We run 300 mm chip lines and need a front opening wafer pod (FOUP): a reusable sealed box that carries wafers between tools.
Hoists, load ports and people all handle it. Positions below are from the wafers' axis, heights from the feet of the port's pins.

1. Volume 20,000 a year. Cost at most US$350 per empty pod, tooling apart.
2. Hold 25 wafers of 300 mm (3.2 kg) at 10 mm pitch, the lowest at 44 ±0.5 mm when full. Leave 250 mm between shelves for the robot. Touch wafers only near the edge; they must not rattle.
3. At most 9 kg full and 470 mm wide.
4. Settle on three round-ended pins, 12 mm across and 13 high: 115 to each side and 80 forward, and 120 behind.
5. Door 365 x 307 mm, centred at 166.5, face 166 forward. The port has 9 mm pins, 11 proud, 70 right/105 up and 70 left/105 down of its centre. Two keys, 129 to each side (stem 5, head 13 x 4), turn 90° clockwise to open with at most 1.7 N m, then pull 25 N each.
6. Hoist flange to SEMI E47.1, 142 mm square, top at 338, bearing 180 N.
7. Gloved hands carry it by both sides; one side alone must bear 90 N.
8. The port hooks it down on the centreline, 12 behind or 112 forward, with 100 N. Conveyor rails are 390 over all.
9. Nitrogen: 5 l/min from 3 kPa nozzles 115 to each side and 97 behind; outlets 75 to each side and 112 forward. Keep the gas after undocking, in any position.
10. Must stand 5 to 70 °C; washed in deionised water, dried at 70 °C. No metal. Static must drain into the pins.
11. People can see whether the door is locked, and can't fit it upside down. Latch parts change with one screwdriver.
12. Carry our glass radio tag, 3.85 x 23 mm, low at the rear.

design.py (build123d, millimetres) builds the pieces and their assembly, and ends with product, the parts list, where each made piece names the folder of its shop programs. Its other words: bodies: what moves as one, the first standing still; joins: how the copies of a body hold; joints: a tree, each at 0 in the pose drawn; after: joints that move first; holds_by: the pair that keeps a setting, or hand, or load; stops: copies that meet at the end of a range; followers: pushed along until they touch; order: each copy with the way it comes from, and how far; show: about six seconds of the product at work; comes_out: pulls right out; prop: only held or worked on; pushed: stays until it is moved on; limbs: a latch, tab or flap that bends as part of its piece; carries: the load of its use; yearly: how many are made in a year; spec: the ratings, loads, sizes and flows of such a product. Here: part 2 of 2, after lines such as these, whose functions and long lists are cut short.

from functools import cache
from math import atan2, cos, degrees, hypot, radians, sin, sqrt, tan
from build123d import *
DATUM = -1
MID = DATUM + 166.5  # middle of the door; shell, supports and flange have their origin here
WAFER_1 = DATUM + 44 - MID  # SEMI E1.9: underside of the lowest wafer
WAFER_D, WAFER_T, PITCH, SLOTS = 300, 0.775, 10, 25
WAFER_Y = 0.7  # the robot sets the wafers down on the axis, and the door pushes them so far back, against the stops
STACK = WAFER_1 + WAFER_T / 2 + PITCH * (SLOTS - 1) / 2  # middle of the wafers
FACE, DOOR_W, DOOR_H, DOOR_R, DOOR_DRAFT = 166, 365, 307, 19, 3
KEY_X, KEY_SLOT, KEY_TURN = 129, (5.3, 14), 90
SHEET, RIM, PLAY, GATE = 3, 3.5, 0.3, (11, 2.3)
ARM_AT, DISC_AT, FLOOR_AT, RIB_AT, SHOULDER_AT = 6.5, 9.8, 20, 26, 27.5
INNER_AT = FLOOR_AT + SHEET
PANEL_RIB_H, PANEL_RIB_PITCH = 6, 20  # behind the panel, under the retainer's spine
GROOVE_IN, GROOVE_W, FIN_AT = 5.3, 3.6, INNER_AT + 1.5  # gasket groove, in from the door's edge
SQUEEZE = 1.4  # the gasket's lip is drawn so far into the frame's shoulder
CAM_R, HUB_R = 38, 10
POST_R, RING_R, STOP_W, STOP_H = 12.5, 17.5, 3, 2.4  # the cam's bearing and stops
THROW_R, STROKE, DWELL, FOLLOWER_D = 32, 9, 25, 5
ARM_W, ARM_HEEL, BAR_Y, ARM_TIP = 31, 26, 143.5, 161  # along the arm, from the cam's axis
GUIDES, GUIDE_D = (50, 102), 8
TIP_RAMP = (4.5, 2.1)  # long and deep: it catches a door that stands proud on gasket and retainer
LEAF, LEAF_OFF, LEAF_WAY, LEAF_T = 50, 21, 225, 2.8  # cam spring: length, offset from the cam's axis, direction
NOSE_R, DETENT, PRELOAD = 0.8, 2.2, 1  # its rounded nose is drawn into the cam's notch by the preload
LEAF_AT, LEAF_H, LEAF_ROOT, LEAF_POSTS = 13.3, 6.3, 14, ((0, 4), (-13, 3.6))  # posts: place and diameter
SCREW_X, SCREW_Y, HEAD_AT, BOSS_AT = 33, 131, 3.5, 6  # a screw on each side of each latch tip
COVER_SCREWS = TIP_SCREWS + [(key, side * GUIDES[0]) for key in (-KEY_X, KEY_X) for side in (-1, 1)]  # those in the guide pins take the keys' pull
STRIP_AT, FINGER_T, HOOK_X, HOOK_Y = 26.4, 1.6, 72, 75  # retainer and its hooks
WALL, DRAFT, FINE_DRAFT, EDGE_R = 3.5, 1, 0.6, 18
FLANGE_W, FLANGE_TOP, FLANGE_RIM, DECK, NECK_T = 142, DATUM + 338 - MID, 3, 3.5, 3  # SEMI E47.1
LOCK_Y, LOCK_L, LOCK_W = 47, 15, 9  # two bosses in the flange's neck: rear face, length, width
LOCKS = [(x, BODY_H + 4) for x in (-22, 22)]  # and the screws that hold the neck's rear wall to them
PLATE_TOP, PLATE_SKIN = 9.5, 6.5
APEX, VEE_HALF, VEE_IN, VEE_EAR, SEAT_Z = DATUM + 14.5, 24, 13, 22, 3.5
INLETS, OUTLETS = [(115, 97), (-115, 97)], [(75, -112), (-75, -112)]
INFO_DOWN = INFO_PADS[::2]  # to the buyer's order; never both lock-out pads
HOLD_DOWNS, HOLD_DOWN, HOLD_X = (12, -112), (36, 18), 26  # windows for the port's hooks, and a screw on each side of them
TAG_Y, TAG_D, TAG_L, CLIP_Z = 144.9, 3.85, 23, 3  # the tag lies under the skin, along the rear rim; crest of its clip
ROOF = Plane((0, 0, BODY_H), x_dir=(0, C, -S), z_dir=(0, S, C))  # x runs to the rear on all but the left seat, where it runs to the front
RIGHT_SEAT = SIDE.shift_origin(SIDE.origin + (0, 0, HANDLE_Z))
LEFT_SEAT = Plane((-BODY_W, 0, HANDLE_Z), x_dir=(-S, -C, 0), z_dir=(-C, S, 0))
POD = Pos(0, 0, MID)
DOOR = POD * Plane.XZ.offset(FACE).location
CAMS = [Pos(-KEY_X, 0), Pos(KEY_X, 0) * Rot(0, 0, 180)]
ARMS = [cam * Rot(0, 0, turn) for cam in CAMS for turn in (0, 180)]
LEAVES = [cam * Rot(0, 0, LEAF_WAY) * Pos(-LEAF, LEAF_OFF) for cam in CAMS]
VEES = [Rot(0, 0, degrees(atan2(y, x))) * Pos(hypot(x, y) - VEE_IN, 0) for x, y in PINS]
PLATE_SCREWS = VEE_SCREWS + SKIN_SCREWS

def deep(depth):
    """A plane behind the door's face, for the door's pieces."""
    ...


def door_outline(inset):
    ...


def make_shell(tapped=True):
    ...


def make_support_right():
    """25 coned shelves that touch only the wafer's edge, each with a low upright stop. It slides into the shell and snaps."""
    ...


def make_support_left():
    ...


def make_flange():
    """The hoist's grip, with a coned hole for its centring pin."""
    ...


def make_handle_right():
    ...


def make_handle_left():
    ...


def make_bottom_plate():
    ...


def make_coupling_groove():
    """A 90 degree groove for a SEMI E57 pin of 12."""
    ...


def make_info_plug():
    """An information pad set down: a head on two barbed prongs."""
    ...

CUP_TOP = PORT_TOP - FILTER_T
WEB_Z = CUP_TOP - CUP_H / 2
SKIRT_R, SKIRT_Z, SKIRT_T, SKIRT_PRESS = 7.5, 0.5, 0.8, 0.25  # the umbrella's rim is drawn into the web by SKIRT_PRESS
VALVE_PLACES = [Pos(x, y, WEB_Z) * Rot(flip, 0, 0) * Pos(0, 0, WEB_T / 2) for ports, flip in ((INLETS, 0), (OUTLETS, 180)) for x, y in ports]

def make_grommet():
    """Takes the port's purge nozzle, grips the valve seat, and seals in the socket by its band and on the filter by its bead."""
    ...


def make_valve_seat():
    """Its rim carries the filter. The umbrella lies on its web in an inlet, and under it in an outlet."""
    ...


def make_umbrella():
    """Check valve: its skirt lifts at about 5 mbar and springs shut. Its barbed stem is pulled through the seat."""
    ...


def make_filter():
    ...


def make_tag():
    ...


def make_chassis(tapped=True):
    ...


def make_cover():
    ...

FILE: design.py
def make_cam():
    """Two slots: each a dwell, on which a pushed tip can't turn the cam, and an arc that draws the follower in by the stroke."""
    rear = DISC_AT + SHEET
    with BuildLine() as track:
        dwell = CenterArc((0, 0), THROW_R, 89, DWELL + 1)
        TangentArc(dwell @ 1, Vector(0, THROW_R - STROKE - 0.3).rotate(Axis.Z, KEY_TURN + 1), tangent=dwell % 1)
    with BuildPart() as cam:
        with BuildSketch(deep(rear)):
            Circle(CAM_R)
            with PolarLocations(0, 2):
                add(Face(track.wire().offset_2d(FOLLOWER_D / 2 + 0.15)), mode=Mode.SUBTRACT)
        extrude(amount=SHEET)
        with BuildSketch(deep(DISC_AT)):
            Circle(HUB_R)
        extrude(amount=DISC_AT - SHEET - PLAY, taper=2)
        with BuildSketch(deep(rear)):  # bearing ring with the detent's notches
            Circle(RING_R - DETENT - PRELOAD)  # clears the spring's nose between the ends
            with PolarLocations(RING_R, 4, start_angle=LEAF_WAY):
                Polygon((0, DETENT + 0.5), (-5.2, 7), (-5.2, -7), (0, -DETENT - 0.5), align=None)
            with PolarLocations(RING_R - DETENT + 4, 4, start_angle=LEAF_WAY):
                RegularPolygon(4, 4, mode=Mode.SUBTRACT)
            Circle(POST_R + 0.1, mode=Mode.SUBTRACT)
        extrude(amount=rear - FLOOR_AT + 0.1, taper=FINE_DRAFT)
        with BuildSketch(deep(FLOOR_AT)), PolarLocations(0, 2), Locations((-STOP_W / 2, -STOP_W / 2)):  # room for the stops
            Rectangle(CAM_R, CAM_R, align=Align.MIN)
        extrude(amount=STOP_H + 0.4, mode=Mode.SUBTRACT)
        with BuildSketch(deep(SHEET + PLAY)):  # socket for the SEMI E62 key
            Rectangle(*KEY_SLOT)
        extrude(amount=SHEET - rear, taper=FINE_DRAFT, mode=Mode.SUBTRACT)
        with BuildSketch(deep(SHEET + PLAY)):  # its lead-in
            Rectangle(KEY_SLOT[0] + 1.2, KEY_SLOT[1] + 1.2)
        extrude(amount=-1.5, taper=30, mode=Mode.SUBTRACT)
        with BuildSketch(deep(rear)):  # cores beside it
            Circle(HUB_R - 2)
            Rectangle(KEY_SLOT[0] + 4, 2 * HUB_R, mode=Mode.SUBTRACT)
        extrude(amount=rear - SHEET - 2.5, taper=DRAFT, mode=Mode.SUBTRACT)
    return cam.part


def make_latch_arm():
    """Drawn from the cam's axis, with its tip out."""
    front, back = deep(ARM_AT), deep(ARM_AT + SHEET)
    with BuildPart() as arm:
        with BuildSketch(back):
            with Locations((0, ARM_HEEL)):
                RectangleRounded(ARM_W, ARM_TIP - ARM_HEEL, 3, align=(Align.CENTER, Align.MIN))
            with Locations([(0, y + STROKE / 2) for y in GUIDES]):
                SlotCenterToCenter(STROKE + 2 * PLAY, GUIDE_D + 0.5, rotation=90, mode=Mode.SUBTRACT)
        extrude(amount=SHEET)
        with BuildSketch(front), Locations((0, GUIDES[0] - 8)), GridLocations(18, 0, 2, 1):  # ribs
            Rectangle(2, BAR_Y - GUIDES[0] + 8, align=(Align.CENTER, Align.MIN))
        extrude(amount=1, taper=10)
        with BuildSketch(back), Locations((0, BAR_Y)):  # cross bar, which slides under the cover
            RectangleRounded(52, 6, 1.5)
        extrude(amount=ARM_AT - PLAY, taper=2)
        with BuildSketch(back), Locations((0, BAR_Y)):
            Rectangle(47, 2.2)
        extrude(amount=SHEET + 1, taper=2, mode=Mode.SUBTRACT)
        with BuildSketch(Plane.YZ):  # ramp that draws the door onto its gasket
            Polygon((ARM_TIP - TIP_RAMP[0], -ARM_AT), (ARM_TIP, -ARM_AT - TIP_RAMP[1]), (ARM_TIP, -ARM_AT), align=None)
        extrude(amount=ARM_W, both=True, mode=Mode.SUBTRACT)
        with BuildSketch(back), Locations((0, THROW_R)):
            Circle(FOLLOWER_D / 2)
        extrude(amount=-SHEET)
        with BuildSketch(front), Locations((0, THROW_R)):
            Circle(1)
        extrude(amount=-SHEET, mode=Mode.SUBTRACT)
    return arm.part


def make_cam_spring():
    """A leaf on two posts, whose nose presses into the cam's notches and holds it square at each stop."""
    half, nose = LEAF_T / 2, RING_R - DETENT - LEAF_OFF - PRELOAD - 0.2  # the sharp nose, before rounding and draft
    with BuildPart() as spring:
        with BuildSketch(deep(LEAF_AT + LEAF_H)) as outline:
            Polygon((0, -4.8), (LEAF_ROOT, -half), (LEAF - 2, -half), (LEAF - 1.6, nose + 1.9), (LEAF, nose), (LEAF + 1.6, nose + 1.9),
                    (LEAF + 1.6, half), (LEAF_ROOT, half), (0, 4.8), (-13, 3.4), (-13, -3.4), align=None)
            fillet(outline.vertices().sort_by(Axis.Y)[0], NOSE_R)
            Circle(4.9)
            with Locations((LEAF_POSTS[1][0], 0)):
                Circle(3.5)
        extrude(amount=LEAF_H, taper=FINE_DRAFT)
        with BuildSketch(deep(LEAF_AT + LEAF_H)):
            for x, diameter in LEAF_POSTS:
                with Locations((x, 0)):
                    Circle(diameter / 2 + 0.05)
            with Locations((-6.8, 0), (6.6, 0)):
                SlotOverall(6, 3)
        extrude(amount=LEAF_H, taper=FINE_DRAFT, mode=Mode.SUBTRACT)
    return spring.part


def make_gasket():
    """A finned foot that grips the groove, and a slanted lip that the frame's shoulder bends."""
    fin, tip, root = GROOVE_W / 2 + 0.3, SHOULDER_AT + SQUEEZE, RIB_AT - 0.3
    section = [(-0.9, INNER_AT), (0.9, INNER_AT), (fin, FIN_AT), (0.9, root - 0.3), (0.1, root), (2.6, tip), (1.9, tip), (-1.3, root),
               (-fin, FIN_AT)]
    with BuildSketch() as path:
        door_outline(GROOVE_IN)
    with BuildPart() as gasket:
        with BuildSketch(Plane.XZ):
            Polygon(*[(DOOR_W / 2 - GROOVE_IN + x, -depth) for x, depth in reversed(section)], align=None)
        sweep(path=path.wire())
    return gasket.part


SPINE_W, SPINE_AT, SPINE_END = 12, 2 * SHEET + PLAY + PANEL_RIB_H, PITCH * SLOTS / 2 - 0.5  # the spine lies on the panel's ribs
STRIP_X, RETAINER_W, RETAINER_L = HOOK_X - 9, 2 * HOOK_X + 5.2, PITCH * SLOTS + 22
FINGER_W, PAD_W, PAD_ANGLE, PRESS = 7, 12, 14.5, 2  # the vees are drawn into the wafers' edges by PRESS
PAD_WAY = Vector(1, 0, 0).rotate(Axis.Y, PAD_ANGLE + 3)  # lies along the wafer's edge once the finger is bent
PAD = Vector(0, 0, -FACE - WAFER_Y) + Vector(0, 0, WAFER_D / 2 - PRESS).rotate(Axis.Y, PAD_ANGLE)
KNEE, FINGERTIP = PAD - PAD_WAY * PAD_W / 2, PAD + PAD_WAY * PAD_W / 2
FINGER_BACK = [(0, -SPINE_AT), (SPINE_W / 2, -SPINE_AT), (KNEE.X, KNEE.Z + FINGER_T), (FINGERTIP.X, FINGERTIP.Z + FINGER_T)]
RISER_BACK = [(SPINE_END, -SPINE_AT), (SPINE_END + 5, -STRIP_AT)]


def make_retainer():
    """Pairs of spring fingers on a spine, each with a vee for one wafer's edge. A frame snaps it to the door."""
    with BuildPart() as finger:
        with BuildSketch(Plane.XZ):
            Polygon(*[(x, z - FINGER_T) for x, z in FINGER_BACK], *reversed(FINGER_BACK), align=None)
        extrude(amount=FINGER_W / 2, both=True)
        with BuildSketch(Plane.YZ.offset(KNEE.X)), Locations((0, KNEE.Z)):
            Polygon((0, 0), (FINGER_W / 2, -1.3), (FINGER_W / 2, 0), align=None)
            mirror(about=Plane.YZ)
        extrude(amount=PAD_W, dir=PAD_WAY)
    with BuildPart() as retainer:
        with BuildSketch(deep(STRIP_AT)):
            RectangleRounded(RETAINER_W, RETAINER_L, 4)
            Rectangle(2 * STRIP_X, 2 * RISER_BACK[1][0], mode=Mode.SUBTRACT)
            with GridLocations(2 * (HOOK_X - 1.4), 2 * HOOK_Y, 2, 2):  # long windows, whose outer straps spring over the hooks
                Rectangle(3, 40, mode=Mode.SUBTRACT)
            with GridLocations(2 * (HOOK_X + 0.6), 0, 2, 1):
                Rectangle(6, 4.3, mode=Mode.SUBTRACT)
        extrude(amount=-FINGER_T)
        with BuildSketch(Plane.YZ):  # the spine, which rises to the frame at both ends
            (y0, z0), (y1, z1) = RISER_BACK
            Polygon((0, z0), (0, z0 - FINGER_T), (y0 - FINGER_T, z0 - FINGER_T), (y1 - FINGER_T, z1 - FINGER_T), (y1, z1 - FINGER_T),
                    (y1, z1), (y0, z0), align=None)
            mirror(about=Plane.YZ)
        extrude(amount=SPINE_W / 2, both=True)
        with GridLocations(0, PITCH, 1, SLOTS), PolarLocations(0, 2):
            add(finger.part)
    return retainer.part


# ---------------------------------------------------------------- bought

def make_screw(length):
    """ISO 7045 M4 pan head."""
    with BuildPart() as screw:
        with BuildSketch(Plane.XZ) as section:
            Polygon((0, -length), (1.55, -length), (2, 0.5 - length), (2, 0), (4, 0), (4, 3.1), (0, 3.1), align=None)
            fillet(section.vertices().group_by(Axis.Y)[-1].sort_by(Axis.X)[-1], 1.7)
        revolve()
        with BuildSketch(Plane.XY.offset(3.1)):
            Rectangle(4.2, 1)
            Rectangle(1, 4.2)
        extrude(amount=-1.8, mode=Mode.SUBTRACT)
    return screw.part


def make_wafer():
    with BuildPart() as wafer:  # SEMI M1
        with BuildSketch():
            Circle(WAFER_D / 2)
            with Locations((0, WAFER_D / 2 + 1)):
                RegularPolygon(2, 4, mode=Mode.SUBTRACT)
        extrude(amount=WAFER_T)
    return wafer.part


if __name__ == "__main__":
    cam, arm, spring, groove, plug = make_cam(), make_latch_arm(), make_cam_spring(), make_coupling_groove(), make_info_plug()
    grommet, seat, umbrella, disc, wafer = make_grommet(), make_valve_seat(), make_umbrella(), make_filter(), make_wafer()
    short_screw, long_screw = make_screw(12), make_screw(16)
    assembly = Compound(children=[
        POD * make_shell(),  # Shell-1
        POD * make_support_right(),  # Wafer support right-1
        POD * make_support_left(),  # Wafer support left-1
        POD * make_flange(),  # Robotic flange-1
        *[POD * Pos(x, LOCK_Y + NECK_T + 0.08, z) * Rot(-90, 0, 0) * short_screw for x, z in LOCKS],  # Flange screw
        POD * RIGHT_SEAT.location * make_handle_right(),  # Handle right-1
        POD * LEFT_SEAT.location * make_handle_left(),  # Handle left-1
        Pos(0, 0, 0) * make_bottom_plate(),  # Bottom plate-1
        *[place * groove for place in VEES],  # Coupling groove
        *[Pos(x, y, SEAT_Z) * Rot(180, 0, 0) * long_screw for x, y in PLATE_SCREWS],  # Plate screw
        *[Pos(x, y) * plug for x, y in INFO_DOWN],  # Info plug
        Pos(-TAG_L / 2, TAG_Y, PLATE_SKIN - TAG_D / 2) * Rot(0, 90, 0) * make_tag(),  # Radio tag-1
        *[Pos(x, y) * grommet for x, y in INLETS + OUTLETS],  # Purge grommet
        *[Pos(x, y, WEB_Z) * seat for x, y in INLETS + OUTLETS],  # Valve seat
        *[place * umbrella for place in VALVE_PLACES],  # Umbrella valve
        *[Pos(x, y, CUP_TOP) * disc for x, y in INLETS + OUTLETS],  # Filter
        DOOR * make_chassis(),  # Door chassis-1
        DOOR * make_cover(),  # Door cover-1
        *[DOOR * Pos(x, y, -HEAD_AT) * short_screw for x, y in COVER_SCREWS],  # Cover screw
        *[DOOR * place * cam for place in CAMS],  # Cam
        *[DOOR * place * arm for place in ARMS],  # Latch arm
        *[DOOR * place * spring for place in LEAVES],  # Cam spring
        DOOR * make_gasket(),  # Gasket-1
        DOOR * Pos(0, STACK) * make_retainer(),  # Wafer retainer-1
        *[POD * Pos(0, WAFER_Y, WAFER_1 + PITCH * k) * wafer for k in range(SLOTS)],  # Wafer
    ])


def copies(name, count):
    return [f"{name}-{k + 1}" for k in range(count)]


def made(folder, material, finish, **more):
    return {"folder": folder, "material": material, "finish": finish, **more}


def peek_screw(length):
    return {"bought": f"ISO7045 M4x{length}", "material": "PEEK", "finish": TAN}


def on_door(place, depth):
    return list((DOOR * place * Pos(0, 0, -depth)).position)


BLACK, TAN, WHITE = "#17181c plastic", "#c9b088 plastic", "#ecece8 plastic"
UP, DOWN, FRONT, REAR = [0, 0, 1], [0, 0, -1], [0, -1, 0], [0, 1, 0]
SUPPORTS = ["Wafer support right-1", "Wafer support left-1"]
KEYS, LATCHES = ["left key", "right key"], ["left upper latch", "left lower latch", "right lower latch", "right upper latch"]
LATCH_WAYS = [UP, DOWN, DOWN, UP]
VALVES, VALVE_OPEN = ["right inlet valve", "left inlet valve", "right outlet valve", "left outlet valve"], 22
DETENTS = ["left detent", "right detent"]
UNLATCHED = {key: KEY_TURN for key in KEYS}
DOOR_TRAVEL = 160

product = {
    "name": "300 mm wafer FOUP",
    "yearly": 20000,
    "pieces": {
        "Shell": made("shell", "PC ESD", BLACK),
        "Wafer support right": made("support_right", "PEEK ESD", BLACK),
        "Wafer support left": made("support_left", "PEEK ESD", BLACK),
        "Robotic flange": made("flange", "PC ESD", BLACK),
        "Handle right": made("handle_right", "PC", WHITE),
        "Handle left": made("handle_left", "PC", WHITE),
        "Bottom plate": made("bottom_plate", "PC ESD", BLACK),
        "Coupling groove": made("coupling_groove", "PEEK ESD", BLACK),
        "Info plug": made("info_plug", "PP", WHITE),
        "Purge grommet": made("grommet", "rubber FKM", "black rubber"),
        "Valve seat": made("valve_seat", "PC", WHITE),
        "Umbrella valve": made("umbrella", "rubber FKM", "black rubber"),
        "Door chassis": made("chassis", "PC ESD", BLACK),
        "Door cover": made("cover", "PC", "clear"),
        "Cam": made("cam", "PEEK", TAN),
        "Latch arm": made("latch_arm", "PEEK", TAN),
        "Cam spring": made("cam_spring", "acetal (POM)", WHITE),
        "Gasket": made("gasket", "rubber FKM", "grey rubber"),  # 60 Shore A, like the grommets and valves
        "Wafer retainer": made("retainer", "PEEK", TAN, flexible=True),  # drawn as moulded; the wafers bend its fingers
        "Flange screw": peek_screw(12),
        "Cover screw": peek_screw(12),
        "Plate screw": peek_screw(16),
        "Filter": {"bought": "PTFE air filter disc 25, H13", "material": "PTFE", "finish": WHITE, "grams": 0.1},
        "Radio tag": {"bought": "134.2 kHz glass transponder 3.85 x 23", "material": "glass", "finish": "clear", "grams": 0.6},
        "Wafer": {"bought": "silicon wafer 300 x 0.775", "material": "silicon", "finish": "chrome", "grams": 128, "prop": True},
    },
    "bodies": {
        "pod": ["Shell-1"],
        "door": ["Door chassis-1", "Door cover-1", "Gasket-1", "Wafer retainer-1", *copies("Cover screw", len(COVER_SCREWS)), *copies("Cam spring", 2)],
        **{copy: [copy] for copy in copies("Cam", 2) + copies("Latch arm", 4)},
    },
    "joins": [
        *[[copy, "Shell-1", "snap"] for copy in (*SUPPORTS, "Handle right-1", "Handle left-1")],  # ribs and dovetails bear the load
        *[[copy, "Bottom plate-1", "snap"] for copy in ("Radio tag-1", *copies("Info plug", len(INFO_DOWN)))],
        *[[copy, "Shell-1", "press"] for copy in copies("Purge grommet", 4)],
        *[[f"Valve seat-{k}", f"{piece}-{k}", join] for k in range(1, 5) for piece, join in (("Purge grommet", "press"), ("Umbrella valve", "snap"))],
        ["Gasket-1", "Door chassis-1", "press"],
        ["Wafer retainer-1", "Door chassis-1", "snap"],
    ],
    "joints": [
        {"name": "door", "type": "slide", "on": "pod", "moves": "door", "at": [0, -FACE, MID], "axis": FRONT, "range": [0, DOOR_TRAVEL],
         "after": UNLATCHED, "comes_out": True},
        *[{"name": key, "type": "hinge", "on": "door", "moves": f"Cam-{k + 1}", "at": on_door(CAMS[k], DISC_AT), "axis": REAR,
           "range": [0, KEY_TURN], "holds_by": [f"Cam spring-{k + 1}", f"Cam-{k + 1}"]} for k, key in enumerate(KEYS)],
        *[{"name": latch, "type": "slide", "on": "door", "moves": f"Latch arm-{k + 1}", "at": on_door(ARMS[k] * Pos(0, GUIDES[1]), ARM_AT + 1.5),
           "axis": LATCH_WAYS[k], "range": [-STROKE, 0]} for k, latch in enumerate(LATCHES)],
    ],
    "limbs": [
        *[{"name": name, "of": f"Cam spring-{k + 1}", "box": [[LEAF_ROOT, -8, -FLOOR_AT], [LEAF + 5, 8, 1 - LEAF_AT]],
           "at": on_door(LEAVES[k] * Pos(LEAF_ROOT, 0), LEAF_AT + LEAF_H / 2), "axis": FRONT, "range": [0, 5.6]} for k, name in enumerate(DETENTS)],
        *[{"name": name, "of": f"Umbrella valve-{k + 1}", "box": [[2.5, -8, -1], [8, 8, 2]], "at": list((VALVE_PLACES[k] * Pos(2.5, 0, SKIRT_Z + SKIRT_T / 2)).position),
           "axis": FRONT if k < len(INLETS) else REAR, "range": [0, VALVE_OPEN]} for k, name in enumerate(VALVES)],
    ],
    "followers": [
        *[{"joint": latch, "between": [f"Latch arm-{k + 1}", f"Cam-{k // 2 + 1}"], "pushed": True} for k, latch in enumerate(LATCHES)],  # both ways
        *[{"joint": name, "between": [name, f"Cam-{k + 1}"], "toward": -1} for k, name in enumerate(DETENTS)],
    ],
    "stops": [{"joint": key, "at": at, "between": [f"Cam-{k + 1}", "Door chassis-1"]} for k, key in enumerate(KEYS) for at in (0, KEY_TURN)],
    "order": [
        {"put": ["Shell-1"]},
        {"put": SUPPORTS, "from": FRONT, "travel": 330},
        {"put": copies("Filter", 4), "from": DOWN, "travel": 30},
        {"group": "ports", "steps": [
            {"put": copies("Valve seat", 4)},
            {"put": copies("Umbrella valve", 4)[:2], "from": UP, "travel": 10},
            {"put": copies("Umbrella valve", 4)[2:], "from": DOWN, "travel": 10},
            {"put": copies("Purge grommet", 4), "from": DOWN, "travel": 15}]},
        {"put": ["@ports"], "from": DOWN, "travel": 30},
        {"group": "base", "steps": [
            {"put": ["Bottom plate-1"]},
            {"put": ["Radio tag-1", *copies("Info plug", len(INFO_DOWN))], "from": DOWN, "travel": 20}]},
        {"put": ["@base"], "from": DOWN, "travel": 40},
        {"put": copies("Coupling groove", 3), "from": DOWN, "travel": 30},
        {"put": copies("Plate screw", len(PLATE_SCREWS)), "from": DOWN, "travel": 30},
        {"put": ["Robotic flange-1"], "from": list(ROOF.x_dir), "travel": 260},
        {"put": copies("Flange screw", 2), "from": REAR, "travel": 130},
        {"put": ["Handle right-1"], "from": list(RIGHT_SEAT.x_dir), "travel": 300},
        {"put": ["Handle left-1"], "from": list(-LEFT_SEAT.x_dir), "travel": 300},
        {"put": copies("Wafer", SLOTS), "path": [[0, -WAFER_Y, 0], [0, 0, 3], [0, -330, 0]]},
        {"group": "door", "steps": [
            {"put": ["Door chassis-1"]},
            {"put": copies("Cam spring", 2), "from": FRONT, "travel": 30},
            {"put": copies("Cam", 2), "from": FRONT, "travel": 30},
            {"put": copies("Latch arm", 4), "from": FRONT, "travel": 30},
            {"put": ["Door cover-1"], "from": FRONT, "travel": 30},
            {"put": copies("Cover screw", len(COVER_SCREWS)), "from": FRONT, "travel": 30},
            {"put": ["Gasket-1"], "from": REAR, "travel": 20},
            {"put": ["Wafer retainer-1"], "from": REAR, "travel": 30}]},
        {"put": ["@door"], "from": FRONT, "travel": 60},  # listed latched, but goes in with both keys turned
    ],
    "carries": [{"on": SUPPORTS, "newtons": 32}],  # 25 wafers
    "spec": {
        "wafer": WAFER_D,
        "size": [424, 333, 337],
        "grams": 4980,
        "range_c": [5, 70],  # from a cold store to the washer's dryer
        "celsius": [5, 70],
        "meets": ["N2", "deionised water"],
        "wetted": ["Shell-1", "Door chassis-1", "Gasket-1", "Wafer retainer-1", *SUPPORTS,
                   *[copy for name in ("Purge grommet", "Valve seat", "Umbrella valve", "Filter") for copy in copies(name, 4)]],
        "mates": [["Bottom plate-1", "FOUP base", [0, 0, DATUM], DOWN], ["Door cover-1", "FOUP door", [0, -FACE, MID], FRONT],
                  ["Wafer support right-1", "wafer slots 300", [0, WAFER_Y, MID + STACK], UP]],
        "work": [{"drive": KEYS[0], "by": "motor", "out": LATCHES[0], "travel": STROKE - 0.1, "newtons": 30, "rated": 1700}],  # the port turns it
        "loads": [{"on": "Robotic flange-1", "newtons": 180, "way": UP},
                  *[{"on": handle, "newtons": 90, "way": UP} for handle in ("Handle right-1", "Handle left-1")],
                  {"on": "Bottom plate-1", "newtons": 100, "way": DOWN, "at": [0, HOLD_DOWNS[0] - HOLD_DOWN[1] / 2, PLATE_TOP]},  # the port's hook
                  {"joint": KEYS[0], "newton_metres": 1.7},
                  {"on": "Door cover-1", "newtons": 25, "way": FRONT, "at": on_door(CAMS[0] * Pos(KEY_SLOT[0], 0), SHEET)}],  # a key's pull
        # Purge: the nozzle gives 0.03 bar; inlets and outlets are alike, so the pod stands at half of that
        "flows": [{"of": "nitrogen", "bar": 0.015, "in": [*INLETS[0], 3], "out": [*OUTLETS[0], 3],
                   "open": {valve: VALVE_OPEN for valve in VALVES}, "shut": {valve: 0 for valve in VALVES}, "bore": 1.5}],
    },
    "show": [
        {"move": UNLATCHED, "seconds": 1.5},
        {"move": {"door": DOOR_TRAVEL}, "seconds": 1.5},
        {"move": {"door": 0}, "seconds": 1.5},
        {"move": {key: 0 for key in KEYS}, "seconds": 1.5},
    ],
}
